We're going to run medicines and lab samples between hospital sites by air, and we need our own small delivery drone for it, one that takes off and lands vertically on a marked flat pad. Nurses and porters will load it, not pilots. It carries 1.5 kg, in cartons up to 200 x 120 x 100 mm, in a container that lifts out, wipes clean and keeps sun and battery heat off the samples for the flight. Plan on 40 a year. I'd like parts and labour under €9,000 each, with no more than €15,000 of tooling in total.

It gets wheeled through ward doors, so keep it under 800 mm in length, width and height, and under 13 kg ready to fly without cargo so two people can lift it easily. Our charging cabinets are for 44.4 V packs. Loaded hover should take 3.4 kW and last 0.13 hours, just under eight minutes; the hops are short. Because of noise near the wards, the rotors shouldn't go over 6,400 rpm.

People will stand right beside it. Nobody should be able to touch a moving blade from the side, and it mustn't be able to start while someone is loading it. The cargo has to stay locked in until it has landed, but we must still get it out if the battery is flat. If something fails in the air, it can't just drop, even with the main supply dead. It flies outdoors in rain, and I want it to cope with 10 m/s of wind.

## Design

**What has to be lifted, and inside what**

I plan on 10 kg without cargo, but a rough sum of the groups comes nearer 11.65 kg. I size the lift for the heavier figure: 11.65 + 1.5 = 13.15 kg, or 129 N. My other load cases are a 5 g landing and a parachute opening at 10 g, 1.3 kN.

Four guarded rotors would fit side by side in an 800 mm square at up to about 380 mm each. That is 0.45 m² of disc, and it would hover on less power than what I choose. But it means four rims to guard, four motors and four controllers, with rings filling the whole square where people stand. One duct gives a single closed wall inside the legs, and at the planned 10 kg the 3.4 kW allowance would just pay for it, before any larger vanes. The bore is 466 mm. Less the 136 mm tail cone, the flow area is 0.156 m², so the ideal hover power is 129^1.5 / √(4 × 1.2 × 0.156) = 1.69 kW. The same area without a duct needs 2.4 kW.

One rotor in that duct would leave about 6 N m of reaction for the vanes to hold all the time. Two rotors turning opposite ways cancel it, and their speed difference gives yaw. They lie at z = 223 and 149 mm above the ground.

The pod could hang below, but it would stand in the exhaust and need long legs. On top, it loads at a convenient height. It also puts the centre of mass at about z = 365, which gives vanes at z = 78 a lever of 287 mm. The feet stand 339 mm out along each side, so the high pod does not tip easily.

**Keeping 2.5 mm at the blade tips**

The propellers are bought, balanced carbon ones, 461 mm across. The duct liner is 0.8 mm ASA sheet, rolled and welded, and would not stay round alone. Two laser-cut rings, 2 mm thick, stiffen it exactly at the rotor planes. Eight nylon posts hold the rings and are pegged into the liner.

Each motor sits on an aluminium hub with four struts of flat oval tube, 30 x 15 x 1 mm. The upper motor hangs under the neck; the lower one stands on stays at z = 87. The strut fittings slide 1.5 mm inward, so a whole spider passes into the duct. Screws draw them out to the wall, and they are bonded once the tip gap has been gauged.

In a 5 g landing about 9 kg sits on the upper four struts, 110 N each. If the wall gave no hold against turning, the hub end would see 110 × 163 = 18 N m. With a section modulus of 470 mm³ that is 38 MPa, against about 170 for 6063-T6.

**Turning and steering**

The intake grid's bars cover about a sixth of the passage, against a sixteenth for a coarse one that only stops debris. I put the added loss at 0.2 × 1.69 = 0.34 kW in the air, or 0.5 kW at the shafts. With it, hover needs an estimated 3.0 N m per rotor at 5,550 rpm, so 2 × 3.0 × 581 = 3.5 kW at the shafts. The motors are direct-drive outrunners of 170 rpm/V, rated at 2.8 N m and 4.4 peak. There is no gearbox to make noise or wear. Loaded hover is 7 per cent over their continuous rating. At the planned 10 kg it would take 3.0 × 11.5 / 13.15 = 2.6 N m, only 6 per cent inside it on an estimate, and before the new vanes' loss.

Four vanes steer, two for roll and two for pitch, each with three blades and ±20 degrees of swing. I estimate 5.4 N m per axis, which is 5.4 / 0.287 / 2 = 9.4 N on each vane. Even with the lift 12 mm behind the shaft, a servo sees 0.11 N m against its rated 0.6. Each 6 mm shaft runs in its servo's bearings and in one bush in the duct wall. A set screw on the shaft's flat takes the play out of the coupler.

**Skins and tooling for forty a year**

€15,000 of tooling rules out injection moulds for some twenty different plastic pieces. Laid-up laminate skins would be lighter, but they take too much hand work for the price. So the large skins are ASA, formed over plugs and trimmed on a router: leg ring, linings, drum shell and both halves of the pod. The pod splits at z = 460, near its widest line, so each half comes off its plug. Frames and splices back that joint.

Plastic pieces with bosses, sockets and hinges are sintered PA12, which needs no tools. Flat metal pieces are cut by laser; the two motor hubs are turned and milled. The leg ring is 1.5 mm thick; in each leg a 0.9 mm lining and a channel-shaped rib close to a box, which keeps the legs stiff but light.

**Cargo, lid and the people beside it**

The box is rigid foam with 12 mm side walls and a formed PETG liner that wipes clean. At its floor the liner measures about 229 x 141 mm, with 116 mm of height under the lid's plug. The box stands in two cradles over the battery and lifts straight out.

A sprung catch holds the lid on the ground. In flight a servo hook also passes through a staple on the lid. The staple pulls straight through the servo's axis, so the hook stays shut without power. With a flat battery, a rod through a 3 mm hole pushes it open.

The duct wall closes the sides from z = 20 to 326, past both rotors. Over the intake, rings 39 mm apart would stop debris but let fingers pass. So the grid's rings leave 7.8 mm between them, and its quarters meet under each strut with a slot of 6 mm. The blades lie 257 - 235.7 = 21 mm or more below the grid's top; for slots up to 8 mm, ISO 13857 asks for 20 mm with people of 14 and over. The safety board is to connect the motor supply only with the lid shut and locked. The lid switch now reports to the computer, and must be wired to the board itself, as must a switch for the hook, which has none yet. That board has its own cell. If the flight controller goes silent, it cuts the motors and fires a bought parachute rated for 15 kg. The bridle's anchor is bolted by two M4 rods through floor and neck to the upper hub, so a pull straight through the bridle's hole bypasses the thin pod; at other angles the hole's edge takes a share, which has to be worked out for the 1.3 kN.

**Power and leads**

A 12-cell pack of 12.5 Ah holds 44.4 × 12.5 = 555 Wh. Using 80 per cent of it at 3.4 kW gives 0.13 h. At the present weight, though, hover takes 3.5 / 0.88 = 4.0 kW with the losses in motors and controllers, and that gives 0.11 h. It draws about 90 A through a 100 A fuse and an anti-spark arming plug. The two 80 A controllers stand in the neck with their fins in the intake air. Leads for the lower motor run through the rear strut, down the hollow duct wall and in through a stay, out of the blades' reach. The satellite receiver under the lid and a rangefinder in the tail cone bring it down on the pad. The camera and distance sensor behind the window look forward and about 10 degrees upward, so they can't see the marks on a flat pad; a camera that looks down must be added.

**Building and reaching it again**

Posts and rings go on the liner first, then legs and leg ring, the upper spider from above and the lower from below. Vanes, drum band and drum shell follow, and then the pod from its lower half up. Battery and box come out through the lid. Changing a propeller is slow: the drum shell, the vanes and the lower spider must come off. I accept that for a closed duct.

**Against the brief**

The model that follows still has the small vanes, the unreduced weight and the motors, pack, grid, lid switch and camera as first worked out; it is not to be released until all of these are dealt with as set out here.

Size is met at 709 mm in all three directions. It has no wheels, so it needs a trolley, which isn't in the model. Mass is to be tested: 10 kg planned and 11.65 estimated, against 13. The carton fits. Carrying 1.5 kg isn't shown: the motors are over their rating, and the cradles have to be worked out at 5 g. The 44.4 V supply is met. Hover power and time are missed: 4.0 kW against 3.4, and 0.11 h against 0.13. The weight must come down towards the planned 10 kg, from pieces that are still to be found, where loaded hover needs (11.5 / 13.15)^1.5 = 0.82 of the power, or 3.3 kW. That leaves only 0.1 kW for new vanes and a closer grid. I have the controllers set to stop at 6,400 rpm; that they hold it is to be tested.

Blades out of reach from the side: met through the wall, but not shown for a hand that reaches over the rim. The grid's 7.8 mm gaps are only 0.2 under the 8 allowed, so its thin bars must stand closer; whether they spread under a pushing finger is to be tested. The start lock, the descent after a failure and landing on the pad are to be tested. Below the parachute's opening height, which has to be worked out, the drone would still drop, so it needs another safeguard there. The hook holds the lid in flight without power, but its staple's strength, and what keeps the servo from opening it before landing, have yet to be settled. The release with a flat battery is to be tested, because the rod has to turn the servo's gears backwards. The box lifts out and its liner wipes clean; cleaning the bare foam of its lid and outside is to be tested, and so is shielding from heat.

Rain is to be tested. The lid's gasket is squeezed 38 per cent nominally, but perhaps only 16 at front and rear once play and bow are taken up. Wind is missed: I estimate 4 to 9 N m of upset at 10 m/s, against 5.4 from the vanes. The harness may also shift the balance 6 mm rearward, which costs about 3 degrees of vane trim. The jet is weakest when the drone flies empty, 98 N at 10 kg, and the vanes must then hold 9 + 98 × 0.006 = 9.6 N m per axis with some left to steer. Each pair has about half the jet and would have to turn all of it by 43 degrees, where plain blades stall. So two crossed tiers of vanes must replace them, one per axis and each across the whole duct: at 25 degrees a tier gives at most 98 × sin 25° × 0.287 = 11.9 N m. How much of that real blades reach is to be tested, and the second tier has to fit in the 91 mm of height left below 800. Motors and pack have to be worked out again, since more vanes take hover power on top of what the grid takes.

Cost is not shown: parts and labour have to be priced against €9,000 each, and plugs and jigs against €15,000 in total. Formed sheet, printed nylon, laser-cut parts and bought drives serve it.

design.py (build123d, millimetres) builds the pieces and their assembly, and ends with product, the parts list, where each made piece names the folder of its shop programs. Its other words: bodies: what moves as one, the first standing still; joins: how the copies of a body hold; joints: a tree, each at 0 in the pose drawn; after: joints that move first; holds_by: the pair that keeps a setting, or hand, or load; stops: copies that meet at the end of a range; springs: their two ends; cables: drawn only; order: each copy with the way it comes from, and how far; show: about six seconds of the product at work; comes_out: pulls right out; slings: cloth or cord fast to two bodies; in_place: wound, tied or threaded where it sits; carries: the load of its use; yearly: how many are made in a year; spec: the ratings, loads, sizes and flows of such a product; drives: what moves each axis; tools: tool points with their payload; balances: it walks, flies, swims or balances. Part 1 of 3:

FILE: design.py
"""Single-duct medical delivery drone: two coaxial rotors, four exhaust vanes and a lidded cargo pod."""
import functools
import math

from build123d import *


CUT, KEEP = Mode.SUBTRACT, Mode.INTERSECT
BASE = (Align.CENTER, Align.CENTER, Align.MIN)
X, Y, UP, DOWN = Vector(1, 0, 0), Vector(0, 1, 0), Vector(0, 0, 1), Vector(0, 0, -1)
SIDES = (-1, 1)
BOND = 0.15  # glue line
CLEAR = {2.2: 2.5, 2.9: 3.4, 3: 3.4, 4: 4.5}  # clearance holes
PILOT = {2.2: 1.7, 2.9: 2.3}  # pilot holes of thread-forming screws
INSERT = {3: 5, 4: 8}  # length of heat-set inserts

# Skins: control rows of (height, half width, half length, fullness); 2 is a circle, more is squarer.
QUARTER = (0, 15, 27, 36, 41.5, 45, 48.5, 54, 63, 75, 90)
RING = ((-24, 363, 363, 22), (15, 357, 357, 19), (70, 350, 350, 14), (125, 343, 343, 10.5), (180, 334, 334, 7.8),
        (228, 325, 325, 6), (266, 317, 317, 4.8), (295, 310, 310, 4.1), (317, 303, 303, 3.6), (333, 293, 293, 3.1),
        (342, 279, 279, 2.6), (344, 263, 263, 2.15), (341, 248, 248, 2), (332, 237, 237, 2), (318, 234.4, 234.4, 2),
        (298, 234, 234, 2), (278, 233.6, 233.6, 2), (258, 233.2, 233.2, 2), (238, 232.8, 232.8, 2), (226, 232, 232, 2), (226, 218, 218, 2))
POD = ((343, 76, 76, 2), (343, 90, 90, 2), (354, 106, 110, 2.15), (371, 130, 146, 2.7), (390, 161, 184, 3.4), (412, 188, 213, 3.9),
       (437, 203, 226, 4.4), (470, 204, 226, 4.5), (515, 199, 221, 4.5), (565, 190, 211, 4.5), (612, 177, 196, 4.5),
       (648, 163, 181, 4.5), (674, 149, 165, 4.5), (692, 131, 145, 4.2), (701, 108, 119, 3.7), (703.5, 84, 90, 2.8), (703.5, 64, 64, 2))

# Leg ring and legs
RING_WALL, TIP_Z, THROAT_Z, THROAT_SLOPE = 1.5, 4, 248, 0.02
ARCH_TOP, ARCH_FROM = 297, 270
ARCH = ((1400, -3), (230, -12), (165, -33), (350, -14), (2200, -4.4), (45, 42))  # radius and turn of each arc, from the crown down
RIB_EDGE = ((478, 6), (470, 36), (443, 110), (403, 190), (361, 249), (326, 279), (292, 293), (276, 296))  # spine inside each leg
LINING_INSET, LINING_WALL, LINING_W, LINING_TOP, LINING_STEP = RING_WALL + BOND, 0.9, 220, 300, 2
LINING_HOLES = ((185, 285), (230, 275), (260, 200))  # tooling holes in each flank, sideways and up
RIB_W, RIB_WALL, RIB_Z, RIB_SOLE = 17, 1.4, 296, 5
RIB_SCREWS = (244, 265)
PAD_R, PAD_D, PAD_H = 480, 12, 6

# Duct and drum
BORE_R, LINER_T, LINER_TOP = 233, 0.8, THROAT_Z - 0.2
DRUM_R, DRUM_WALL, DRUM_Z, DRUM_SEAM = 275.5, 1, 20, 243
DRUM_KNEE, DRUM_KNEE_R, DRUM_HEEL, DRUM_HEEL_R = (273, 95), 400, 263, 20
DRUM_MOUTH, DRUM_SCREW_R = 234.2, 241
BAND_R, BAND_T, BAND_Z, BAND_NOTCH, BAND_NOTCH_Z = 274, 0.8, (235, 326), 22, RIB_Z - 4
HOOP_R, HOOP_T = (233.9, 246), 2  # stiffening rings
POST_W, POST_WALL, POST_R, POST_WINDOW_R, POST_WINDOW_W = 18, 1.1, 272.9, 256, 20
PEG_D, PEG_Z = 5, (45, 200)  # pegs that place each post in the liner
SEAT_W, SEAT_H, SEAT_PLAY, SEAT_NOTCH, UPPER_SEAT_R, LOWER_SEAT_R = 10, 5, 0.4, 3, 225, 231  # the posts' seats for fittings and guard

# Levels on the duct's axis
STRUT_Z, STAY_Z, VANE_Z = 285, 87, 78

# Struts and hubs
STRUT_H, STRUT_W, STRUT_WALL, STRUT_SPAN, WIRE_D = 30, 15, 1, (46, 226.5), 13  # stock flat oval tube
FITTING_FACE, FITTING_W, FITTING_Z, SOCKET_DEPTH, SOCKET_WALL = 228, 54, (-43, 30), 17, 2.2
STAY_FITTING_W, STAY_FITTING_Z = 42, (-19, 19)
PHASE_PLUG, LOOM_PLUG_D, PLUG_L, PLUG_NOSE, PLUG_WAY, PLUG_HOLE = (9, 21, 3), 10, 16, 10, (11, 23, 4), 23  # plugs in the duct wall
STRUT_SCREWS = [(s * 19, z) for s in SIDES for z in (-11, 14)]
STAY_SCREWS = [(s * 16, 0) for s in SIDES]
STRUT_INSERT_R, STAY_INSERT_R = 235.2, 234
LOOM_D, LOOM_UP, LOOM_DOWN, LOOM_HOLE, LOOM_TIES = 6, (STRUT_H - STRUT_W) / 2, -24, 13, (112, 156)
HUB_R, HUB_FLOOR, HUB_DEPTH, HUB_BORE_R, HUB_LUG_W, HUB_PILOT = 65, 4, 35, 44, 21, 22
HUB_SCREW_R, HUB_TAP_R, HUB_WIRE_R, HUB_VENT_R, HUB_VENT = 59, 54, 34, 37, 20
SOCKET_DROP = 18
UPPER_HUB_Z, LOWER_HUB_Z = STRUT_Z - SOCKET_DROP, STAY_Z + SOCKET_DROP  # the upper hub lies lugs up

# Motors and rotors
MOTOR_D, MOTOR_H, MOTOR_SCREW_R, ROTOR_PILOT, ROTOR_SCREW_R = 81, 34, 17.5, 10, 11.5
BLADES, ROTOR_R, BLADE_EDGE, ROTOR_BOSS_D, ROTOR_BOSS_H, CLAMP_D, CLAMP_T = 3, 230.5, 0.9, 40, 12, 33, 2
BLADE = ((14, 22, 0, 9), (28, 25, 4, 8), (44, 33, 14, 6), (58, 42, 25, 5), (74, 45, 33, 4.5), (100, 48, 29, 4.5), (130, 48, 24, 4.2),
         (165, 46, 19.5, 3.7), (200, 43, 16.5, 3.1), (234, 40, 14.5, 2.5))  # radius, chord, pitch angle, thickness
ROTOR_RISE = HUB_FLOOR + MOTOR_H + ROTOR_BOSS_H / 2
UPPER_Z, LOWER_Z = UPPER_HUB_Z - ROTOR_RISE, LOWER_HUB_Z + ROTOR_RISE
ESC_ANGLES, ESC_SEAT, ESC_Z, ESC_SIZE, ESC_SCREWS = (45, 135), 61, 302, (30, 60, 12), ((0, -26), (0, 26))
FINS, FIN_T, FIN_PITCH, FIN_L, FIN_H = 9, 1, 3, 44, 15
GUARD_Z, GUARD_H, GUARD_BAR, GUARD_SOLE = STRUT_Z + FITTING_Z[0] + SEAT_NOTCH, 12, 1.2, 4
GUARD_RINGS, GUARD_SPOKES, GUARD_GAP, GUARD_TAB = [72 + 9.03 * k for k in range(18)], (25, 45, 65), 3, (220, 22)
GUARD_WEBS = (13, 35, 55, 77)  # shorter spokes that keep the outer rings from spreading

# Tail cone and vanes
CONE_R, CONE_WALL, CONE_KNEE, CONE_END = 68, 1.5, 66, (30, 22)
SERVO_TOP, SERVO_DEPTH, SERVO_W, SERVO_BODY, SERVO_LUG = 40, 28, 20, (-30, 10), (-9, -6.5)
SERVO_HOLES = [(x, s * 5) for x in (-34, 14) for s in SIDES]
SERVO_SEAT = SERVO_TOP + SERVO_LUG[0]
SPLINE_D, SPLINE_H, COUPLER_D, COUPLER_L = 5.9, 4.5, 12, 16
SET_SCREW_R, SET_SCREW_L, KEY_HOLE = 52, 4, 5  # a set screw locks each coupler on its shaft's flat, and is reached from below
SHAFT_D, SHAFT_SPAN, SHAFT_FLAT, SHAFT_FLAT_L, SHAFT_SCREW_R = 6, (47.5, 244), 2, 10, 150
BUSH_D, BUSH_TIGHT, BUSH_L, BUSH_FLANGE, OUTER_BUSH_R = 8, 0.08, 9, 12, 232.9
VANE_SPAN, VANE_NOSE, VANE_CHORD, VANE_T, VANE_WALL, VANE_SWING = (70.5, 229.5), 17, 72, 11, 0.9, 20
SLAT_Y, SLAT_END, SLAT_NOSE, SLAT_CHORD, SLAT_T, SLAT_RIBS = 48, 221, 14, 60, 1.6, (103, 188)  # the two outer blades of each vane
CARRIER_Z, JUNCTION_Z, RANGER_Z, RANGER_SCREW = 38, 46, 31, 15

# Neck and pod
NECK_R, NECK_TOP_R, NECK_WALL, NECK_Z = 68, 64, 2.6, 264
LOOM_EXIT, ESC_SPOT_R, ROD_L, ROD_TOP = (-13, 315), NECK_R - 0.5, 140, 396
POD_Z, POD_SEAM, POD_WALL, BOWL_HOLE, INLAY_PLAY = 343, 659, 1.1, 2 * NECK_TOP_R + 0.6, 0.25
POD_SPLIT, POD_JOINT = 460, 0.18  # two formed halves meet over a splice at the widest line, and the joint is filled and painted over
FLOOR_Z, FLOOR_T, FLOOR_SIZE, FLOOR_HOLE = 384, 1.5, (146, 165, 3.1), 84
DECK = FLOOR_Z + FLOOR_T
FRAME_H, FRAME_Y, FRAME_T = 24, 69.5, 2  # the frames back the joint up to this y, two splices the rest of the way round
SPLICE_Y, SPLICE_Z, SPLICE_T, SPLICE_FLAT = 224, (452, 470), 0.8, 42
SPLICE_ARCS = ((1050, 2), (330, 6), (130, 14), (78, 44), (145, 14), (275, 6), (900, 2.5))  # radius and turn of each, from the middle on
FRAME_SCREWS = [(128, s * 47) for s in SIDES]
WINDOW_AT, WINDOW_LEAN, WINDOW_SIZE, PANE_T, BEZEL_WALL, BEZEL_DEPTH = (0, -212.5, 566), 10.5, (38, 116), 2, 1.2, 15
SENSOR_UP, SENSOR_SCREW = (22, -22), 11.5
PORT_Z, PORT_SIZE, PORT_R, PORT_Y, PORT_WALL = 546, (124, 132), 16, (189, 191.5), 1.4  # rear port
CHUTE_D, CHUTE_Y, CHUTE_Z, CHUTE_FLANGE, CHUTE_SCREW_R = 104, (95, 199), 552, (108, 108, 8), 65
FAIRLEAD_Z, BRIDLE_D, BRIDLE_SLOPE, SHACKLE_R = 489, 4, 35, 7
ANCHOR_W, ANCHOR_T, ANCHOR_Y, ANCHOR_BEND, ANCHOR_BEND_R, ANCHOR_REACH, ANCHOR_EYE_R = 60, 3, (46, 59), 55, 4, 18, 12
PANEL_Z, PANEL_SIZE, PANEL_X = 530, (144, 70), (180, 182)  # service panel on the hinge's side, out of the parachute's line of fire
ARMING_AT, STOP_AT, STOP_D, STATIC_AT, VENT_AT = (-38, -16), (-38, 15), 16, (-6, 15), (34, 0)  # on that panel
LOUVRES, LOUVRE_SIZE, LOUVRE_PITCH = 4, (46, 5), 10
SOCKET_SIZE, SOCKET_SCREW, PLUG_GRIP, BOWL_DRAINS = (14.6, 28, 22), 20.5, 15, ((0, -72), (0, 72))

# Collar, lid and catch
LID_Z, LID_WALL, LID_FLANGE, CROWN, CROWN_WALL = POD_SEAM + 0.6, 1.1, 2, (60, 5.5), 2.3
OPENING, LAND_Z, LAND_T, COLLAR_Z, COLLAR_FOOT = (141, 158), 656.5, 2, 645, (159.7, 177.3)
GASKET, GASKET_W, GASKET_T = (145, 162), 4, 5  # soft sealing foam, 8 kPa when squeezed to 3.5
BRACE_W, BRACE_H = 1.4, 5  # bars across the lid's mouth keep its edge down on the gasket
CORD_X, CORD_D, EYE_L, LID_EYE, COLLAR_EYE = -52, 3, 32, (148, 153, 667), (152, 158.5, 648.5)  # eyes: from y, to y, height
HINGE_X, HINGE_Z, HINGE_R, HINGE_W, HINGE_NOTCH_Z, KNUCKLE, LID_OPEN = -161, 663, 4, 120, 635, (30, 50), 100
NOTCH_W, NOTCH_TOP, NOTCH_X = 80, 668, 151.5
CATCH_Z, CATCH_W, CATCH_STROKE, CATCH_HEEL = (661.9, 667.2), 24, 4, 106
BUTTON_X, TENON, DAM_X, GUIDE_END = (146, 150.5), (2.8, 16, 2.8), (139.5, 141.6), 121.5
SEAL_SIZE, SEAL_T, SEAL_FITTED = (32, 13.3), 4, 2.7  # the same foam
COVER_SCREWS = [(CATCH_HEEL - 1, s * 21) for s in SIDES]
SPRING_D, SPRING_WIRE, SPRING_FITTED, SPRING_FREE, SPRING_COILS = 4.8, 0.5, 16, 23, 10
GNSS_Z, GNSS_SCREW_R, MAGNET_AT = 691, 37, (60, -164)
REED_OFFSET = 7  # the magnet's pole stands over one end of the reed
LATCH_X, LATCH_Y, LATCH_Z, LATCH_REACH, LATCH_SHUT = 68, 150, 616, 16, 90  # the servo latch that locks the lid
KEEPER_D, HOOK_T, HORN_H, HORN_SCREW_R = 8, 3, 7, 7
HOOK_X = LATCH_X - HORN_H - HOOK_T / 2
RELEASE_Z, RELEASE_D = LATCH_Z + 23, 3  # under a tamper seal: with a flat battery, a rod through this hole pushes the hook open

# Cargo bay
BOX_SIZE, BOX_R, BOX_Z, BOX_PLAY, BOX_LIFT = (270, 182, 135), 16, 484, 0.6, 190
BAY_SIZE, BAY_R, TUB_WALL, TUB_DRAFT, TUB_RIM, BOX_LID_T, BOX_PLUG = (246, 158, 123), 14, 0.9, 3, 7, 12, 6
TUB_OUTLINE = (BAY_SIZE[0] + 2 * TUB_RIM, BAY_SIZE[1] + 2 * TUB_RIM, BAY_R + TUB_RIM)
CRADLE_SCREWS = [(s * 111, y) for s in SIDES for y in (68, 86)]
CRADLE_TOP, ARM_DEPTH, ARM_JOINT = 570, 30, BOX_Z + 10

# Supply and avionics
BATTERY_SIZE, BATTERY_Y, BATTERY_Z, STRAP_X, STRAP_W, STRAP_T = (210, 100, 75), -8, 400, 52, 20, 1.5  # set forward to balance the parachute
BATTERY_SOCKET_AT = (-127, 0, 452)
TRAY_SCREWS = [(sx * 88, BATTERY_Y + sy * 36) for sx in SIDES for sy in SIDES]
SHELF_AT, SHELF_SIZE, SHELF_R, SHELF_T, SHELF_VENT, DAMPER_H = (0, -107), (168, 80), 7, 2, 22, 8
SHELF_HOLES = [(sx * 77, sy * 33) for sx in SIDES for sy in SIDES]
AUTOPILOT_X, AUTOPILOT_HOLES = 0, [(sx * 15.25, sy * 15.25) for sx in SIDES for sy in SIDES]
COMPUTER_X, COMPUTER_HOLES = -50, [(sx * 15, sy * 22) for sx in SIDES for sy in SIDES]
RADIO_AT, BEACON_AT = (48, 14), (48, -18)
BOARD_T, BOARD_R, BOARD_Z = 1.6, 3, FLOOR_Z + 5
GAP_PAD_AT, GAP_PAD_SIZE = (-37, 94), (24, 46, 4)
POWER_AT, POWER_SIZE, SAFETY_AT, SAFETY_SIZE, BOARD_EDGE = (-21, 113), (120, 90), (72, 100), (56, 64), 5
POWER_PLUGS = {"plus": (-51.5, -3), "minus": (-51.5, -28), "lower plus": (16, -10), "lower minus": (4, -28), "upper plus": (51, -4), "upper minus": (44, -30.5),
               "servos": (-52, 31.5), "safety": (-17, 39), "computer": (26, 39), "autopilot": (41, 39)}
SAFETY_PLUGS = {"power": (-11, 26), "chute": (5, 25), "cell": (8, -26), "autopilot": (-10, -26), "panel": (-22, 11)}
FUSE_AT, FUSE_SCREW, CELL_AT, CELL_SIZE, CELL_STRAP_W = (-130, 0), 30, (95, -110), (18, 52, 14), 8
FUSE_SIZE, REGULATOR_AT, REGULATOR_SIZE = (22, 48, 22), (127, 0), (30, 50, 18)


# ---------------------------------------------------------------- features
def block(x, y, z, mode=Mode.ADD):
    """A box between three pairs of limits."""
    with Locations(tuple(sum(pair) / 2 for pair in (x, y, z))):
        Box(*(abs(b - a) for a, b in (x, y, z)), mode=mode)


def across(width):
    return -width / 2, width / 2


def bosses(points, way, d, length, mode=Mode.ADD):
    """Cylinders that start at the points and run along way."""
    with Locations(*[Plane(p, z_dir=way).location for p in points]):
        Cylinder(d / 2, length, align=BASE, mode=mode)


def bores(points, way, d, depth):
    bosses(points, way, d, depth, CUT)


def insert_holes(points, way, size):
    bores(points, way, size + 1, INSERT[size] + 2.5)


def polar(radius, count, start=0):
    turns = [math.radians(start + 360 / count * k) for k in range(count)]
    return [(radius * math.cos(t), radius * math.sin(t)) for t in turns]


def level(points, z):
    return [(x, y, z) for x, y in points]


def shifted(points, by):
    return [(x + by[0], y + by[1]) for x, y in points]


def half_section(*points):
    """A closed outline of (radius, height) to revolve about Z."""
    with BuildSketch(Plane.XZ) as section:
        Polygon(*points, align=None)
    return section.sketch


# ---------------------------------------------------------------- skins
def faired(rows, steps=2):
    """Rows along the cubic B-spline that the control rows span."""
    rows = [(z, a, b, 1 / n) for z, a, b, n in rows]
    beyond = lambda end, inner: tuple(2 * u - v for u, v in zip(end, inner))
    rows = [beyond(rows[0], rows[1]), *rows, beyond(rows[-1], rows[-2])]
    out = []
    for k in range(steps * (len(rows) - 3) + 1):
        span = min(k // steps, len(rows) - 4)
        t = k / steps - span
        weights = ((1 - t) ** 3, 3 * t ** 3 - 6 * t * t + 4, -3 * t ** 3 + 3 * t * t + 3 * t + 1, t ** 3)
        z, a, b, m = (sum(w * v for w, v in zip(weights, column)) / 6 for column in zip(*rows[span:span + 4]))
        out.append((z, a, b, 1 / m))
    return out


def spot(row, angle):
    z, a, b, n = row
    c, s = math.cos(math.radians(angle)), math.sin(math.radians(angle))
    r = (abs(c) ** n + abs(s) ** n) ** (-1 / n)
    return Vector(a * r * c, b * r * s, z)


def loop(points):
    """A closed, doubly symmetric curve through the points of one quarter."""
    step = math.radians(1)
    quarter = Edge.make_spline(points, [(0, points[-1].Y * step, 0), (-points[0].X * step, 0, 0)], parameters=list(QUARTER), scale=False)
    half = [quarter, quarter.mirror(Plane.YZ)]
    return Wire([*half, *(edge.rotate(Axis.Z, 180) for edge in half)])


def plan(a, b, n=4.5, z=0):
    """The pod's rounded outline as a flat face."""
    return Face(loop([spot((z, a, b, n), angle) for angle in QUARTER]))


@functools.cache
def skin(rows, inset=0.0, low=None, high=None):
    """The solid inside a skin, set in by inset, and cut off at the heights given."""
    rows, sections = faired(rows), []
    first = max([k - 2 for k, row in enumerate(rows) if low is not None and row[0] < low and k > 2], default=0)
    last = min([k + 2 for k, row in enumerate(rows[:-2]) if high is not None and row[0] > high], default=len(rows) - 1)
    for k in range(first, last + 1):
        row, below, above = rows[k], rows[max(k - 1, 0)], rows[min(k + 1, len(rows) - 1)]
        normal = lambda a: (spot(row, a + 0.1) - spot(row, a - 0.1)).cross(spot(above, a) - spot(below, a)).normalized()
        points = [spot(row, a) - normal(a) * inset for a in QUARTER]
        if k in (first, last):
            points = [Vector(p.X, p.Y, points[0].Z) for p in points]
        sections.append(loop(points))
    body = Solid.make_loft(sections)
    for z, keep in ((low, Keep.TOP), (high, Keep.BOTTOM)):
        if z is not None:
            body = body.split(Plane.XY.offset(z), keep).solids()[0]
    return body


@functools.cache
def shell(rows, inset, wall, low=None, high=None):
    """A skin of even wall, open at the heights given."""
    faces, rims = [], {low: [], high: []}
    for body in (skin(rows, inset, low, high), skin(rows, inset + wall, low, high)):
        for face in body.faces():
            height = round(face.center().Z, 3) if face.geom_type == GeomType.PLANE else math.inf
            rims[height].append(face.outer_wire()) if height in rims else faces.append(face)
    faces += [Face(wires[0], wires[1:]) for wires in rims.values() if wires]
    return Solid(Shell(faces)).fix()


# ---------------------------------------------------------------- leg ring and legs
def throat(z):
    return BORE_R + THROAT_SLOPE * (z - THROAT_Z)


def arch_line():
    with BuildLine() as line:
        at, way = (0, ARCH_TOP), (1, 0)
        for radius, turn in ARCH:
            arc = JernArc(at, way, radius, turn)
            at, way = arc @ 1, arc % 1
    return line.line


@functools.cache
def arch_waste():
    """What the router takes out between the two front legs."""
    end = arch_line().vertices().sort_by(Axis.X)[-1]
    with BuildPart() as waste:
        with BuildSketch(Plane.XZ.offset(ARCH_FROM)):
            with BuildLine():
                add(arch_line())
                Polyline((end.X, end.Y), (end.X, -30), (0, -30))
                mirror(about=Plane.YZ)
            make_face()
        extrude(amount=120)
    return waste.part


def throat_holes():
    """(place, direction, diameter) of the holes through the ring's throat."""
    turned = lambda v, angle: Vector(v).rotate(Axis.Z, angle)
    screws = [(turned((BORE_R - 4, y, STRUT_Z + z), a), turned(X, a), 3.6) for a in range(0, 360, 90) for y, z in STRUT_SCREWS]
    return screws + [(Vector(0, BORE_R - 4, STRUT_Z + z), Y, d) for z, d in ((0, PLUG_HOLE), (LOOM_DOWN, LOOM_HOLE))]


def make_leg_ring():
    with BuildPart() as waste:
        with PolarLocations(0, 4):
            add(arch_waste())
        bosses([(0, 0, THROAT_Z)], DOWN, 2 * BORE_R + 14, 40)
        for place, way, d in throat_holes():
            bosses([place], way, d, 10)
    with BuildPart() as ring:
        add(shell(RING, 0.0, RING_WALL, TIP_Z))
        add(waste.part, mode=CUT)
    return ring.part


def lining_holes():
    """(place, direction) of the tooling holes."""
    return [(Vector(ARCH_FROM, s * y, z).rotate(Axis.Z, -s * 45), X.rotate(Axis.Z, -s * 45)) for s in SIDES for y, z in LINING_HOLES]


def make_leg_lining():
    """The inner skin of a leg that stands on +x."""
    with BuildPart() as zone:
        block((300, 510), across(LINING_W), (PAD_H, LINING_TOP))
        with Locations(*[Pos(0, 0, LINING_STEP) * Rot(0, 0, angle) for angle in (45, 135)]):
            add(arch_waste(), mode=CUT)
        for place, way in lining_holes():
            bores([place], way, 4, 60)
    with BuildPart() as lining:
        add(shell(RING, LINING_INSET, LINING_WALL, TIP_Z, LINING_TOP + 10).rotate(Axis.Z, 45) & zone.part)
    return lining.part


def make_leg_rib():
    """A channel that closes to a box with the lining, and carries the foot."""
    with BuildPart() as rib:
        root = RIB_SCREWS[0] - 6
        with BuildSketch(Plane.XZ):
            with BuildLine():
                Spline(*RIB_EDGE)
                Polyline(RIB_EDGE[-1], (root, RIB_Z), (root, RIB_Z + 12), (262, 330), (500, 330), (500, PAD_H), RIB_EDGE[0])
            make_face()
        extrude(amount=RIB_W / 2, both=True)
        with BuildSketch(Plane.XZ):
            with BuildLine():
                floor = Spline(*[(r + RIB_WALL, z + RIB_WALL) for r, z in RIB_EDGE[1:-1]])
                Polyline(floor @ 1, (RIB_EDGE[-1][0], RIB_Z + RIB_SOLE), (root - 1, RIB_Z + RIB_SOLE), (root - 1, 340), (510, 340), (510, (floor @ 0).Y), floor @ 0)
            make_face()
        extrude(amount=RIB_W / 2 - RIB_WALL, both=True, mode=CUT)
        bosses([(PAD_R, 0, PAD_H)], UP, PAD_D - 2, 13)
        bores([(PAD_R, 0, PAD_H)], UP, PILOT[2.9], 9)
        bores([(r, 0, RIB_Z) for r in RIB_SCREWS], UP, CLEAR[4], RIB_SOLE)
        add(skin(RING, LINING_INSET + LINING_WALL + BOND).rotate(Axis.Z, 45), mode=KEEP)
    return rib.part


# ---------------------------------------------------------------- duct and drum
UPPER_SEAT_Z, LOWER_SEAT_Z = GUARD_Z - SEAT_H / 2, STAY_Z + STAY_FITTING_Z[1] - SEAT_NOTCH + SEAT_H / 2


def liner_holes():
    """(angle, sideways, height, diameter) of the holes in the liner."""
    bushes = [(a, 0, VANE_Z, BUSH_D + 1) for a in range(0, 360, 90)]
    screws = [(a, y, STAY_Z + z, 3.6) for a in range(45, 360, 90) for y, z in STAY_SCREWS]
    return bushes + screws + [(a, 0, z, PEG_D + 0.2) for a in range(0, 360, 45) for z in PEG_Z]


def liner_windows():
    """(angle, height, size) of the openings for the posts' seats and the plugs."""
    seat = (SEAT_W + SEAT_PLAY, SEAT_H + SEAT_PLAY, 0.5)
    seats = [(a, UPPER_SEAT_Z, seat) for a in range(0, 360, 45)] + [(a, LOWER_SEAT_Z, seat) for a in range(45, 360, 90)]
    return seats + [(a, STAY_Z, PLUG_WAY) for a in (45, 135)]


def radial_window(angle, start, z, size, depth):
    """Cuts an upright rounded opening outward from the radius start."""
    with BuildSketch(Plane.YZ.rotated((0, 0, angle)).offset(start)) as opening:
        with Locations((0, z)):
            RectangleRounded(*size)
    extrude(opening.sketch, depth, mode=CUT)


def make_duct_liner():
    with BuildPart() as liner:
        with BuildSketch(Plane.XY.offset(DRUM_Z)):
            Circle(BORE_R + LINER_T)
            Circle(BORE_R, mode=CUT)
        extrude(amount=LINER_TOP - DRUM_Z)
        for angle, y, z, d in liner_holes():
            with Locations(Rot(0, 0, angle)):
                bores([(BORE_R - 4, y, z)], X, d, 10)
        for angle, z, size in liner_windows():
            radial_window(angle, BORE_R - 4, z, size, 10)
    return liner.part


def make_stiffening_ring():
    with BuildPart() as ring:
        with BuildSketch():
            Circle(HOOP_R[1])
            Circle(HOOP_R[0], mode=CUT)
        extrude(amount=HOOP_T)
    return ring.part


def drum_body(inset, top):
    """The solid inside the drum's skin, up to the height top."""
    knee = (DRUM_KNEE[0] - inset, DRUM_KNEE[1])
    rim = knee[0] + (DRUM_R - DRUM_KNEE[0]) * (top - knee[1]) / (DRUM_SEAM - knee[1])
    with BuildPart() as body:
        with BuildSketch(Plane.XZ) as section:
            Polygon((0, DRUM_Z + inset), (DRUM_HEEL - 0.88 * inset, DRUM_Z + inset), knee, (rim, top), (0, top), align=None)
            fillet(section.vertices().sort_by_distance((*knee, 0))[0], DRUM_KNEE_R)
            fillet(section.vertices().sort_by_distance((DRUM_HEEL, DRUM_Z, 0))[0], DRUM_HEEL_R - inset)
        revolve(axis=Axis.Z)
    return body.part


DRUM_SCREWS, DRUM_DRAINS = polar(DRUM_SCREW_R, 8), polar(DRUM_SCREW_R, 8, 22.5)


def make_drum_shell():
    with BuildPart() as drum:
        add(drum_body(0, DRUM_SEAM))
        add(drum_body(DRUM_WALL, DRUM_SEAM + 1), mode=CUT)
        bores([(0, 0, DRUM_Z)], UP, 2 * DRUM_MOUTH, 5)
        bores(level(DRUM_SCREWS + DRUM_DRAINS, DRUM_Z), UP, 4, 5)
    return drum.part


def make_drum_band():
    with BuildPart() as band:
        with BuildSketch(Plane.XY.offset(BAND_Z[0])):
            Circle(BAND_R)
            Circle(BAND_R - BAND_T, mode=CUT)
        extrude(amount=BAND_Z[1] - BAND_Z[0])
        with PolarLocations(0, 4, 45):
            block((BAND_R - 5, BAND_R + 5), across(BAND_NOTCH), (BAND_NOTCH_Z, BAND_Z[1]), CUT)
    return band.part


def post(top, pad, screws, insert_r, windows):
    """A channel that stands in the duct wall on +x, pegged into the liner; its slots place the stiffening rings. pad is (width, heights) behind a fitting."""
    foot, back = DRUM_Z + DRUM_WALL, BORE_R + LINER_T + 0.05
    with BuildPart() as p:
        block((BORE_R - 3, POST_R), across(POST_W), (foot + 0.6, top))
        block((back + POST_WALL, POST_R), across(POST_W - 2 * POST_WALL), (foot, top), CUT)
        block((POST_R - POST_WALL, POST_R), across(POST_W), (BAND_Z[0] - 12, BAND_Z[0] + 22))
        block((BORE_R, throat(top) + RING_WALL + POST_WALL), across(POST_W), (THROAT_Z - 3, top))
        block((BORE_R - 3, insert_r + 2), across(pad[0]), pad[1])
        bosses([(insert_r - 2, y, z) for y, z in screws], X, 9, 11)
        add(drum_body(DRUM_WALL + 0.5, 400), mode=KEEP)
        block((BORE_R, DRUM_SCREW_R + 4), across(POST_W), (foot, foot + 10))
        revolve(half_section((0, 0), (back, 0), (back, THROAT_Z - 0.3), (throat(THROAT_Z) + RING_WALL + 0.05, THROAT_Z - 0.3),
                             (throat(320) + RING_WALL + 0.05, 320), (0, 320)), Axis.Z, mode=CUT)
        slot = HOOP_T / 2 + BOND
        for z in (LOWER_Z, UPPER_Z):
            edge = ((BORE_R, slot + 1.6), (BORE_R + 1.6, slot), (HOOP_R[1] + BOND, slot))
            revolve(half_section(*[(r, z + up) for r, up in edge], *[(r, z - up) for r, up in edge[::-1]]), Axis.Z, mode=CUT)
        with Locations(*[Plane((back + 0.3, 0, z), z_dir=-X).location for z in PEG_Z]):
            Cone(PEG_D / 2, PEG_D / 2 - 0.2, LINER_T + 0.3, align=BASE)
        with Locations((0, 0, UPPER_SEAT_Z)):
            block((UPPER_SEAT_R, back + 1), across(SEAT_W), across(SEAT_H))
            block((back + 0.5, back + 5), across(POST_W), across(SEAT_H))
        with BuildSketch(Plane.XZ):
            for low, high in windows:
                with Locations((POST_WINDOW_R, (low + high) / 2)):
                    SlotOverall(high - low, POST_WINDOW_W, rotation=90)
        extrude(amount=POST_W, both=True, mode=CUT)
        insert_holes([(insert_r, y, z) for y, z in screws], X, 3)
        bores([(insert_r, y, z) for y, z in screws], -X, 4, 4)
        insert_holes([(DRUM_SCREW_R, 0, foot)], UP, 3)
    return p.part


def make_vane_post():
    screws = [(y, STRUT_Z + z) for y, z in STRUT_SCREWS]
    with BuildPart() as p:
        add(post(304, (48, (252, 304)), screws, STRUT_INSERT_R, ((90, 142), (156, 216), (250, 300))))
        block((BORE_R + LINER_T + 0.3, SHAFT_SPAN[1]), across(POST_W), (VANE_Z - 7, VANE_Z + 7))
        bores([(BORE_R, 0, VANE_Z)], X, BUSH_D, 15)
        radial_window(0, BORE_R, STRUT_Z, PLUG_WAY, 8)
        bores([(BORE_R, 0, STRUT_Z + LOOM_DOWN)], X, LOOM_HOLE, 8)
    return p.part


def make_leg_post():
    screws = [(y, STAY_Z + z) for y, z in STAY_SCREWS]
    with BuildPart() as p:
        add(post(RIB_Z, (STAY_FITTING_W, (STAY_Z - 14, STAY_Z + 14)), screws, STAY_INSERT_R, ((72, 142), (156, 216))))
        with Locations((0, 0, LOWER_SEAT_Z)):
            block((LOWER_SEAT_R, BORE_R + LINER_T + 0.6), across(SEAT_W), across(SEAT_H))
        block((RIB_SCREWS[0] - 8, POST_R), across(POST_W), (RIB_Z - 13, RIB_Z))
        insert_holes([(r, 0, RIB_Z) for r in RIB_SCREWS], DOWN, 4)
        radial_window(0, BORE_R, STAY_Z, PLUG_WAY, 8)
    return p.part


# ---------------------------------------------------------------- struts and hubs
def oval(grow, plane=Plane.XY):
    """The strut's section, upright, grown all round."""
    with BuildSketch(plane) as section:
        SlotOverall(STRUT_H + 2 * grow, STRUT_W + 2 * grow, rotation=90)
    return section.sketch


def make_strut():
    with BuildPart() as strut:
        extrude(oval(0, Plane.YZ.offset(STRUT_SPAN[0])), STRUT_SPAN[1] - STRUT_SPAN[0], X)
        extrude(oval(-STRUT_WALL, Plane.YZ), STRUT_SPAN[1], X, mode=CUT)
    return strut.part


def fitting(width, heights, corner, screws, wall_at, notch):
    """A socket for a strut on a flange that lies against the duct wall; wall_at gives the wall's radius by height, notch the edge that meets the post's seat.

    It goes into the duct dry and pushed home on its strut, 1.5 clear of the wall. Its screws draw it out to the wall,
    and it is bonded through its ports once the rotor's tip gap is gauged.
    """
    face, mouth, inward = FITTING_FACE, FITTING_FACE - SOCKET_DEPTH, -math.copysign(1, notch)
    half = (SEAT_W + SEAT_PLAY) / 2
    flank = ((half + 1, notch), (half, notch + inward), (half, notch + inward * SEAT_NOTCH))
    with BuildPart() as p:
        with BuildSketch(Plane.YZ.offset(face)):
            with Locations((0, sum(heights) / 2)):
                RectangleRounded(width, heights[1] - heights[0], corner)
        extrude(amount=10)
        revolve(half_section((0, -50), (wall_at(-50), -50), (wall_at(50), 50), (0, 50)), Axis.Z, mode=KEEP)
        extrude(oval(SOCKET_WALL, Plane.YZ.offset(mouth)), SOCKET_DEPTH, X)
        extrude(oval(BOND, Plane.YZ.offset(mouth)), SOCKET_DEPTH, X, mode=CUT)
        chamfer(p.faces().sort_by(Axis.X)[0].inner_wires()[0].edges(), 0.5)
        with BuildSketch(Plane.YZ.offset(face)):
            Polygon(*flank, *[(-y, z) for y, z in flank[::-1]], align=None)
        extrude(amount=10, dir=X, mode=CUT)
        radial_window(0, face, 0, PLUG_WAY, 10)
        bores([(mouth + 7, -STRUT_W, 0)], Y, 2, 2 * STRUT_W)
        bores([(face, y, z) for y, z in screws], X, CLEAR[3], 10)
    return p.part


def make_strut_fitting():
    seat = GUARD_Z + GUARD_H - STRUT_Z
    tabs = [(GUARD_TAB[0], s * GUARD_TAB[1], seat) for s in SIDES]
    with BuildPart() as p:
        add(fitting(FITTING_W, FITTING_Z, 2, STRUT_SCREWS, lambda z: throat(STRUT_Z + z) - 0.03, FITTING_Z[0]))
        bosses(tabs, UP, 8, 11)  # seats of the intake guard
        for x, y, z in tabs:
            block((x, FITTING_FACE), (y - 4, y + 4), (z, z + 11))
        bores(tabs, UP, PILOT[2.9], 11)
        bores([(FITTING_FACE, 0, LOOM_DOWN)], X, LOOM_HOLE, 10)
    return p.part


def make_stay_fitting():
    return fitting(STAY_FITTING_W, STAY_FITTING_Z, 12, STAY_SCREWS, lambda z: BORE_R - 0.03, STAY_FITTING_Z[1])


def make_motor_hub():
    """A floor for the motor, on z = 0, with four sockets hanging under it."""
    with BuildPart() as hub:
        blank = half_section((HUB_PILOT / 2, 0), (HUB_BORE_R, 0), (HUB_BORE_R, -HUB_DEPTH), (HUB_R, -HUB_DEPTH), (HUB_R, HUB_FLOOR - 0.5),
                             (HUB_R - 0.5, HUB_FLOOR), (HUB_PILOT / 2 + 0.5, HUB_FLOOR), (HUB_PILOT / 2, HUB_FLOOR - 0.5))
        revolve(blank.rotate(Axis.Z, 30), Axis.Z)
        with PolarLocations(0, 4):
            block((HUB_LUG_W / 2, 70), (HUB_LUG_W / 2, 70), (-HUB_DEPTH, 0), CUT)
        for way in (X, Y, -X, -Y):
            floor = Plane(way * STRUT_SPAN[0] + DOWN * SOCKET_DROP, x_dir=UP.cross(way), z_dir=way)
            extrude(oval(BOND, floor), 25, way, mode=CUT)
            bores([floor.origin], -way, WIRE_D, 5)
        bores(level(polar(MOTOR_SCREW_R, 4, 45) + polar(HUB_SCREW_R, 8, 22.5), 0), UP, CLEAR[4], HUB_FLOOR)
        bores(level(polar(HUB_WIRE_R, 4), 0), UP, WIRE_D, HUB_FLOOR)
        bores(level(polar(HUB_VENT_R, 4, 45), 0), UP, HUB_VENT, HUB_FLOOR)
        bores(level(polar(HUB_TAP_R, 4, 45), 0), UP, 3, HUB_FLOOR)
    return hub.part


GUARD_LUGS = [polar(GUARD_RINGS[0], 1, angle)[0] for angle in GUARD_SPOKES[::2]]
GUARD_SCREWS = [GUARD_TAB, GUARD_TAB[::-1], *GUARD_LUGS]


def make_intake_guard():
    """A finger guard for the quarter between the +x and +y struts, with gaps under 8; its rim rests on a leg post midway."""
    reach = GUARD_RINGS[-1] + GUARD_BAR / 2
    with BuildPart() as guard:
        with BuildSketch():
            for r in GUARD_RINGS[::-1]:
                Circle(r + GUARD_BAR / 2)
                Circle(r - GUARD_BAR / 2, mode=CUT)
            with Locations(*[Rot(0, 0, angle) * Pos((GUARD_RINGS[0] + GUARD_RINGS[-1]) / 2, 0) for angle in GUARD_SPOKES]):
                Rectangle(GUARD_RINGS[-1] - GUARD_RINGS[0], GUARD_BAR)
            with Locations(*[Rot(0, 0, angle) * Pos((GUARD_RINGS[4] + GUARD_RINGS[-1]) / 2, 0) for angle in GUARD_WEBS]):
                Rectangle(GUARD_RINGS[-1] - GUARD_RINGS[4], GUARD_BAR)
            edge, start = GUARD_GAP + GUARD_BAR / 2, math.sqrt(GUARD_RINGS[0] ** 2 - GUARD_GAP ** 2) - 6  # the edges reach in to the hub's rim
            with Locations(((start + reach) / 2, edge), Location((edge, (start + reach) / 2), 90)):
                Rectangle(reach - start, GUARD_BAR)
            with Locations(*GUARD_SCREWS):
                Circle(4.5)
                Circle(CLEAR[2.9] / 2, mode=CUT)
            with Locations((GUARD_GAP, GUARD_GAP)):
                Rectangle(250, 250, align=(Align.MIN, Align.MIN), mode=KEEP)
            Circle(reach, mode=KEEP)
        extrude(amount=GUARD_H)
        bores(level(GUARD_SCREWS, 0), UP, 6.2, GUARD_H - GUARD_SOLE)
    return guard.part


# ---------------------------------------------------------------- rotors
def blade_point(station, along, above=0):
    """A point of a blade's section: along runs from the leading edge (0) to the trailing edge (1)."""
    radius, chord, pitch, _ = station
    ahead = chord * (0.5 - along)
    return Vector(radius, ahead * math.cos(math.radians(pitch)), ahead * math.sin(math.radians(pitch)) + above)


def blade_section(station):
    """A flat-bottomed aerofoil with a land at each edge; at the root it is symmetric."""
    _, _, pitch, thickness = station
    steps = (0, 0.04, 0.14, 0.32, 0.55, 0.78, 1)
    fullness = (0, 0.42, 0.82, 1, 0.84, 0.47, 0)
    share = 0.5 + 0.35 * min(pitch / 14, 1)
    sides = [[blade_point(station, s, way * (BLADE_EDGE / 2 + part * f * (thickness - BLADE_EDGE))) for s, f in zip(steps, fullness)]
             for way, part in ((1, share), (-1, 1 - share))]
    curves = [Edge.make_spline(side, parameters=[math.sqrt(s) for s in steps]) for side in sides]
    return Wire([curves[0], Edge.make_line(sides[0][-1], sides[1][-1]), curves[1], Edge.make_line(sides[1][0], sides[0][0])])


def rotor_holes(depth):
    bores([(0, 0, 0)], UP, ROTOR_PILOT, depth)
    bores(level(polar(ROTOR_SCREW_R, 4, 45), 0), UP, CLEAR[3], depth)


def make_upper_propeller():
    """Bought in one piece; it turns anticlockwise, seen from above."""
    blade = Solid.make_loft([blade_section(station) for station in faired(BLADE, 3)])
    with BuildPart() as propeller:
        bosses([(0, 0, 0)], UP, ROTOR_BOSS_D, ROTOR_BOSS_H)
        with Locations((0, 0, ROTOR_BOSS_H / 2)), PolarLocations(0, BLADES, 60):
            add(blade)
        bosses([(0, 0, -30)], UP, 2 * ROTOR_R, 60, KEEP)
        rotor_holes(ROTOR_BOSS_H)
    return propeller.part


def make_lower_propeller():
    with BuildPart() as propeller:
        add(mirror(make_upper_propeller(), Plane.XZ, mode=Mode.PRIVATE))
    return propeller.part


def make_rotor_clamp():
    """Spreads the load of four screws over the propeller's boss."""
    with BuildPart() as clamp:
        bosses([(0, 0, 0)], UP, CLAMP_D, CLAMP_T)
        rotor_holes(CLAMP_T)
    return clamp.part


# ---------------------------------------------------------------- tail cone and vanes
def servo_mount():
    """Bosses, window, notch for the lead, and pilot holes for a servo whose lugs bear on z = 0."""
    bosses(level(SERVO_HOLES, 0), DOWN, 7, 8)
    block((SERVO_BODY[0] - 0.3, SERVO_BODY[1] + 0.3), across(SERVO_W + 0.6), (-10, 1), CUT)
    block((SERVO_BODY[1], SERVO_BODY[1] + 6), across(4.4), (-10, 1), CUT)
    bores(level(SERVO_HOLES, 0), DOWN, PILOT[2.9], 8)


def make_servo_carrier():
    """Four plates, one for each servo, that hang from the lower hub; the hub's sockets lie between them."""
    top, waist = LOWER_HUB_Z, VANE_Z - 18
    with BuildPart() as carrier:
        for inset, z, mode in ((0, CARRIER_Z, Mode.ADD), (2.5, JUNCTION_Z, CUT), (2.5, CARRIER_Z, CUT)):
            with BuildSketch(Plane.XY.offset(z)) as section:
                Rectangle(2 * (SERVO_SEAT - inset), 2 * (SERVO_SEAT - inset))
                chamfer(section.vertices(), 13 - inset * 0.6)
            extrude(amount=JUNCTION_Z - 2 - z if mode == CUT and z == CARRIER_Z else top - z, mode=mode)
        with PolarLocations(0, 4):
            block((16, 40), (16, 40), (waist, top), CUT)
            block((SERVO_SEAT - 2.5, HUB_TAP_R + 5), across(16), (top - 4, top))
            block((SERVO_SEAT - 2.5, HUB_TAP_R - 6), across(2), (top - 9, top))
            with Locations(Plane((SERVO_SEAT, 0, VANE_Z), x_dir=UP, z_dir=X).location):
                servo_mount()
        bores(level(polar(HUB_TAP_R, 4), top), DOWN, CLEAR[3], 4)
        bores([(0, 0, JUNCTION_Z)], DOWN, 6, 2)
    return carrier.part


def cone_body(inset):
    top = LOWER_HUB_Z + HUB_FLOOR
    with BuildPart() as body:
        with BuildSketch(Plane.XZ):
            with BuildLine():
                side = Polyline((CONE_END[0] - inset / 3, CONE_END[1] + inset), (0, CONE_END[1] + inset), (0, top), (CONE_R - inset, top), (CONE_R - inset, CONE_KNEE))
                TangentArc(side @ 1, side @ 0, tangent=(0, -1))
            make_face()
        revolve(axis=Axis.Z)
    return body.part


def make_tail_cone():
    top, floor = LOWER_HUB_Z + HUB_FLOOR, CONE_END[1] + CONE_WALL
    screws, ranger = polar(HUB_SCREW_R, 4, 22.5), [(s * RANGER_SCREW, 0) for s in SIDES]
    with BuildPart() as cone:
        add(cone_body(0))
        add(cone_body(CONE_WALL), mode=CUT)
        revolve(half_section((HUB_R + 0.3, top - 8), (CONE_R - 1, top - 10), (CONE_R - 1, top), (HUB_R + 0.8, top), (HUB_R + 0.3, top - 0.5)), Axis.Z)
        with PolarLocations(0, 4, 22.5):
            bosses([(HUB_SCREW_R, 0, LOWER_HUB_Z)], DOWN, 10, 13)
            block((HUB_SCREW_R, CONE_R - 0.5), across(6), (LOWER_HUB_Z - 13, LOWER_HUB_Z))
        insert_holes(level(screws, LOWER_HUB_Z), DOWN, 4)
        with PolarLocations(0, 4):
            block((CONE_R - 5, CONE_R), across(29), (VANE_Z + 5, VANE_Z + 15))
        add(cone_body(0), mode=KEEP)
        with PolarLocations(0, 4):
            bores([(CONE_R, 0, VANE_Z)], -X, SHAFT_D + 2, 5)  # the shaft passes clear: it runs in its servo's bearings and in one bush
            for s in SIDES:  # hard stops for the vane's nose
                block((CONE_R - 4, CONE_R + 7), (s * 8.7, s * 14.5), (VANE_Z + 8, VANE_Z + 15))
        with PolarLocations(0, 4, 45):
            block((HUB_R - 2, CONE_R + 1), across(STRUT_W + 0.8), (STAY_Z - STRUT_H / 2 - 0.5, top), CUT)
        bosses(level(ranger, floor - 0.5), UP, 6, RANGER_Z - floor + 0.5)
        bores(level(ranger, RANGER_Z), DOWN, PILOT[2.2], 6.5)
        with BuildSketch(Plane.XY.offset(CONE_END[1])):
            SlotOverall(21, 11)
            with Locations((0, 22), (0, -22)):  # drains
                Circle(2)
        extrude(amount=CONE_WALL, mode=CUT)
        bores(level(polar(SET_SCREW_R, 4), CONE_END[1]), UP, KEY_HOLE, CONE_KNEE - CONE_END[1])  # for the set screws' driver
    return cone.part


def vane_section(inset, radius):
    """A symmetric aerofoil round the shaft, nose up."""
    half, nose, tail = VANE_T / 2 - inset, VANE_NOSE - inset, VANE_NOSE - VANE_CHORD + 12 * inset
    with BuildSketch(Plane.YZ.offset(radius)) as section:
        with BuildLine():
            front = Spline((0, nose), (0.62 * half, nose - 0.22 * nose), (half, 0), tangents=((1, 0), (0, -1)))
            back = TangentArc(front @ 1, (0.5, tail), tangent=(0, -1))
            Line(back @ 1, (0, tail))
            mirror(about=Plane.YZ)
        make_face()
    return section.sketch


def make_vane():
    """Three blades that turn as one: a hollow one round the shaft, and a thin one to each side on two ribs."""
    span, screw = VANE_SPAN[1] - VANE_SPAN[0], (SHAFT_SCREW_R, VANE_T / 2, 0)
    ends, nose, tail = (CONE_R + 1.3, OUTER_BUSH_R - 1.3), SLAT_NOSE - SLAT_T / 2, SLAT_NOSE - SLAT_CHORD
    with BuildPart() as vane:
        extrude(vane_section(0, VANE_SPAN[0]), span, X)
        outside = vane.part
        extrude(vane_section(VANE_WALL, VANE_SPAN[0]), span, X, mode=CUT)
        block((VANE_SPAN[0], VANE_SPAN[0] + 6), across(VANE_T), (0, VANE_NOSE))  # solid where it meets its stops
        add(outside, mode=KEEP)
        for start, length in ((VANE_SPAN[0], 10), (SHAFT_SCREW_R - 7, 14), (VANE_SPAN[1] - 10, 10)):
            block((start, start + length), across(VANE_T - 1.4), across(10))
        with BuildSketch(Plane.YZ.offset(VANE_SPAN[0])):
            with Locations((-SLAT_Y, nose), (SLAT_Y, nose)):
                Circle(SLAT_T / 2)
                Polygon((-SLAT_T / 2, 0), (-VANE_WALL / 2, tail - nose), (VANE_WALL / 2, tail - nose), (SLAT_T / 2, 0), align=None)
        extrude(amount=SLAT_END - VANE_SPAN[0])
        with Locations(*[(r, 0, 0) for r in SLAT_RIBS]):
            block(across(SLAT_T), across(2 * SLAT_Y), (-8, 5))
        bosses([(ends[0], 0, 0)], X, SHAFT_D + 2.2, ends[1] - ends[0])
        bores([(ends[0], 0, 0)], X, SHAFT_D + 0.2, ends[1] - ends[0])
        with Locations(Plane(screw, z_dir=Y).location):
            CounterSinkHole(CLEAR[3] / 2, 3.36, VANE_T / 2, 90)
        bores([(SHAFT_SCREW_R, SLAT_Y - SLAT_T, 0)], Y, 7, 2 * SLAT_T)  # for the driver
    return vane.part


def make_vane_shaft():
    with BuildPart() as shaft:
        bosses([(SHAFT_SPAN[0], 0, 0)], X, SHAFT_D, SHAFT_SPAN[1] - SHAFT_SPAN[0])
        chamfer(shaft.edges().filter_by(GeomType.CIRCLE), 0.5)
        block((SHAFT_SPAN[0], SHAFT_SPAN[0] + SHAFT_FLAT_L), across(SHAFT_D), (-SHAFT_D, -SHAFT_FLAT), CUT)
        bores([(SHAFT_SCREW_R, SHAFT_D, 0)], -Y, 3, 2 * SHAFT_D)
    return shaft.part


# ---------------------------------------------------------------- neck and pod
NECK_HOLES = polar(HUB_SCREW_R, 8, 22.5)
TIE_RODS = NECK_HOLES[1:3]  # they bolt the parachute's anchor through floor and neck to the upper hub
NECK_SCREWS = [at for at in NECK_HOLES if at not in TIE_RODS]


def make_neck():
    inner, seat, narrow = NECK_R - NECK_WALL, UPPER_HUB_Z, NECK_TOP_R - NECK_WALL
    with BuildPart() as slot:  # the skirt drops over each strut
        with BuildSketch(Plane.YZ.offset(HUB_R - 3)):
            with Locations((0, STRUT_Z + LOOM_UP - 20)):
                SlotCenterToCenter(40, STRUT_W + 0.6, rotation=90)
        extrude(amount=8)
    with BuildPart() as neck:
        revolve(half_section((inner + 0.6, NECK_Z), (NECK_R, NECK_Z), (NECK_R, POD_Z), (NECK_TOP_R, POD_Z), (NECK_TOP_R, FLOOR_Z - 0.6), (NECK_TOP_R - 0.6, FLOOR_Z),
                             (narrow, FLOOR_Z), (narrow, POD_Z - 4), (inner, POD_Z - 8), (inner, NECK_Z + 0.6)), Axis.Z)
        with PolarLocations(0, 8, 22.5):
            for z, way, reach in ((seat, 1, NECK_R), (FLOOR_Z, -1, NECK_TOP_R)):
                bosses([(HUB_SCREW_R, 0, z)], UP * way, 9, 13)
                block((HUB_SCREW_R, reach - 1), across(6), (z, z + 13 * way))
        insert_holes(level(NECK_SCREWS, seat), UP, 4)
        insert_holes(level(NECK_SCREWS, FLOOR_Z), DOWN, 4)
        bores(level(TIE_RODS, seat), UP, CLEAR[4], FLOOR_Z - seat)
        with Locations(*[Pos(0, 0, ESC_Z) * Rot(0, 0, angle) for angle in ESC_ANGLES]):  # the controllers' fins stand out into the intake air
            block((ESC_SEAT, inner + 0.2), across(ESC_SIZE[0] + 2), across(ESC_SIZE[1] + 2))
            block((ESC_SEAT, NECK_R + 1), across((FINS - 1) * FIN_PITCH + FIN_T + 0.6), across(FIN_L + 0.6), CUT)
            bores([(ESC_SEAT, y, z) for y, z in ESC_SCREWS], X, CLEAR[3], 8)
            bores([(ESC_SPOT_R, y, z) for y, z in ESC_SCREWS], X, 6, 2)
        with PolarLocations(0, 4):
            add(slot.part, mode=CUT)
        with PolarLocations(0, 4), Locations(*[Rot(0, 0, angle) for angle in GUARD_SPOKES[::2]]):  # lugs for the intake guard
            bosses([(GUARD_RINGS[0], 0, GUARD_Z + GUARD_H)], UP, 7, 12)
            block((NECK_R - 1, GUARD_RINGS[0]), across(6), (NECK_Z, GUARD_Z + GUARD_H + 12))
            bores([(GUARD_RINGS[0], 0, GUARD_Z + GUARD_H)], UP, PILOT[2.9], 12)
        bores([(LOOM_EXIT[0], NECK_R + 2, LOOM_EXIT[1])], -Y, LOOM_HOLE, 9)
    return neck.part

def make_pod_bowl():
    with BuildPart() as bowl:
        add(shell(POD, 0.0, POD_WALL, None, POD_SPLIT - POD_JOINT))
        bores([(0, 0, POD_Z - 1)], UP, BOWL_HOLE, 5)
        bores(level(BOWL_DRAINS, POD_Z - 1), UP, 3, 5)
    return bowl.part


def window_outline(grow):
    with BuildSketch() as outline:
        with Locations((0, WINDOW_AT[2])):
            SlotOverall(WINDOW_SIZE[1] + 2 * grow, WINDOW_SIZE[0] + 2 * grow, rotation=90)
    return outline.sketch


def recess_outline(size, z, grow):
    with BuildSketch() as outline:
        with Locations((0, z)):
            RectangleRounded(size[0] + 2 * grow, size[1] + 2 * grow, PORT_R + grow)
    return outline.sketch


def hinge_outline(grow):  # the notch in the pod's rim that the hinge block fills
    with BuildSketch() as outline:
        with Locations((0, HINGE_NOTCH_Z + 20)):
            RectangleRounded(HINGE_W + 2 * grow, 40 + 2 * grow, 5 + grow)
    return outline.sketch


def outward(outline, way, start):
    """An upright outline drawn out through the pod's wall, from start onward."""
    with BuildPart() as prism:
        extrude(Plane(way * start, x_dir=UP.cross(way), z_dir=way) * outline, 250 - start, way)
    return prism.part


def window_prism(grow):
    return outward(window_outline(grow), -Y, 160)


def port_prism(grow, start=PORT_Y[0] - 20):
    return outward(recess_outline(PORT_SIZE, PORT_Z, grow), Y, start)


def panel_prism(grow, start=PANEL_X[0] - 20):
    return outward(recess_outline(PANEL_SIZE, PANEL_Z, grow), -X, start)


def hinge_prism(grow):
    return outward(hinge_outline(grow), -X, 145)


def make_pod_shell():
    with BuildPart() as pod:
        add(shell(POD, 0.0, POD_WALL, POD_SPLIT, POD_SEAM))
        add([prism(INLAY_PLAY) for prism in (window_prism, port_prism, panel_prism, hinge_prism)], mode=CUT)
        bores([(HOOK_X, PORT_Y[0], RELEASE_Z)], -Y, RELEASE_D, 12)
    return pod.part


LAP_INSET, LAP_WALL = POD_WALL + BOND, 1.3


def pod_lap(low, high):
    """A thin layer just inside the pod's skin, for flanges that are bonded to it."""
    return shell(POD, LAP_INSET, LAP_WALL, low, high)


def make_pod_splice():
    """A strip bonded inside the bowl's rim; the shell drops over its upper half."""
    with BuildPart() as splice:
        with BuildSketch(Plane.XY.offset(SPLICE_Z[0])):
            with BuildLine():
                ends = []
                for inset in (0, SPLICE_T):
                    edge = Line((0, SPLICE_Y - inset), (SPLICE_FLAT, SPLICE_Y - inset))
                    for radius, turn in SPLICE_ARCS:
                        edge = JernArc(edge @ 1, edge % 1, radius - inset, -turn)
                    ends.append(edge @ 1)
                Line(*ends)
                mirror(about=Plane.YZ)
            make_face()
        extrude(amount=SPLICE_Z[1] - SPLICE_Z[0], dir=UP)
    return splice.part


def make_left_pod_frame():
    """Bridges the joint of bowl and shell, and ties them to the floor."""
    foot, y = FRAME_SCREWS[-1]
    with BuildPart() as web:
        with BuildSketch(Plane.XZ.offset(-y - 6)):
            Polygon((foot - 6, DECK), (215, DECK), (215, POD_SPLIT + 10), (197, POD_SPLIT + 10), (180, 428), (150, 404), (foot - 6, DECK + 8), align=None)
        extrude(amount=1.5, both=True)
        block((foot - 6, foot + 10), (y - 5, y + 7.5), (DECK, DECK + 3))
        bores([(foot, y, DECK)], UP, CLEAR[3], 3)
    with BuildPart() as frame:
        add(shell(POD, LAP_INSET, FRAME_T, POD_SPLIT - FRAME_H / 2, POD_SPLIT + FRAME_H / 2))
        block((0, 250), (BOND, FRAME_Y), (FLOOR_Z, POD_SEAM), KEEP)
        add(web.part & skin(POD, LAP_INSET + LAP_WALL / 2, FLOOR_Z, POD_SPLIT + 20))
    return frame.part


def make_right_pod_frame():
    with BuildPart() as frame:
        add(mirror(make_left_pod_frame(), Plane.XZ, mode=Mode.PRIVATE))
    return frame.part


def both_ways(points):
    return points + [(-x, -y) for x, y in points]


def board_holes(size):
    return [(sx * (size[0] / 2 - BOARD_EDGE), sy * (size[1] / 2 - BOARD_EDGE)) for sx in SIDES for sy in SIDES]


FUSE_SCREWS = [(x, y + s * FUSE_SCREW) for x, y in (FUSE_AT, REGULATOR_AT) for s in SIDES]  # holder and regulator have the same feet
FLOOR_NUTS = both_ways(FRAME_SCREWS) + both_ways(CRADLE_SCREWS) + TRAY_SCREWS + shifted(SHELF_HOLES, SHELF_AT) + FUSE_SCREWS
FLOOR_STANDOFFS = shifted(board_holes(POWER_SIZE), POWER_AT) + shifted(board_holes(SAFETY_SIZE), SAFETY_AT)


def make_pod_floor():
    with BuildPart() as floor:
        with BuildSketch():
            add(plan(*FLOOR_SIZE))
            Circle(FLOOR_HOLE / 2, mode=CUT)
            for x, y, width, length in ((92, BATTERY_Y, 40, 52), (-92, BATTERY_Y, 40, 52), (-38, -110, 58, 62), (38, -110, 58, 62), (-68, 113, 34, 66), (6, 113, 58, 66),
                                        (72, 100, 32, 60), (107, 109, 22, 26), (-106, 111, 22, 26), (-106, -111, 22, 26)):
                with Locations((x, y)):
                    RectangleRounded(width, length, 10, mode=CUT)
            with Locations(*[(CELL_AT[0], CELL_AT[1] + s * (CELL_SIZE[1] / 2 + 1.5)) for s in SIDES]):
                Rectangle(CELL_STRAP_W + 2, 3, mode=CUT)
            for points, d in ((FLOOR_NUTS + FLOOR_STANDOFFS, 4.2), (NECK_HOLES, CLEAR[4])):
                with Locations(*points):
                    Circle(d / 2, mode=CUT)
        extrude(amount=FLOOR_T)
    return floor.part


ANCHOR_AXIS = Axis((0, ANCHOR_Y[1], DECK + ANCHOR_T + ANCHOR_BEND_R), X)
ANCHOR_TAB = Plane(Pos(ANCHOR_AXIS.position) * Rot(ANCHOR_BEND, 0, 0) * Pos(0, 0, -ANCHOR_T - ANCHOR_BEND_R))


def anchor_foot(plane):
    """The anchor's foot, which ends at the bend on y = 0."""
    with BuildSketch(plane) as foot:
        Rectangle(ANCHOR_W, ANCHOR_Y[1] - ANCHOR_Y[0], align=(Align.CENTER, Align.MAX))
        fillet(foot.vertices().group_by(Axis.Y)[0], 4)
    return foot.sketch
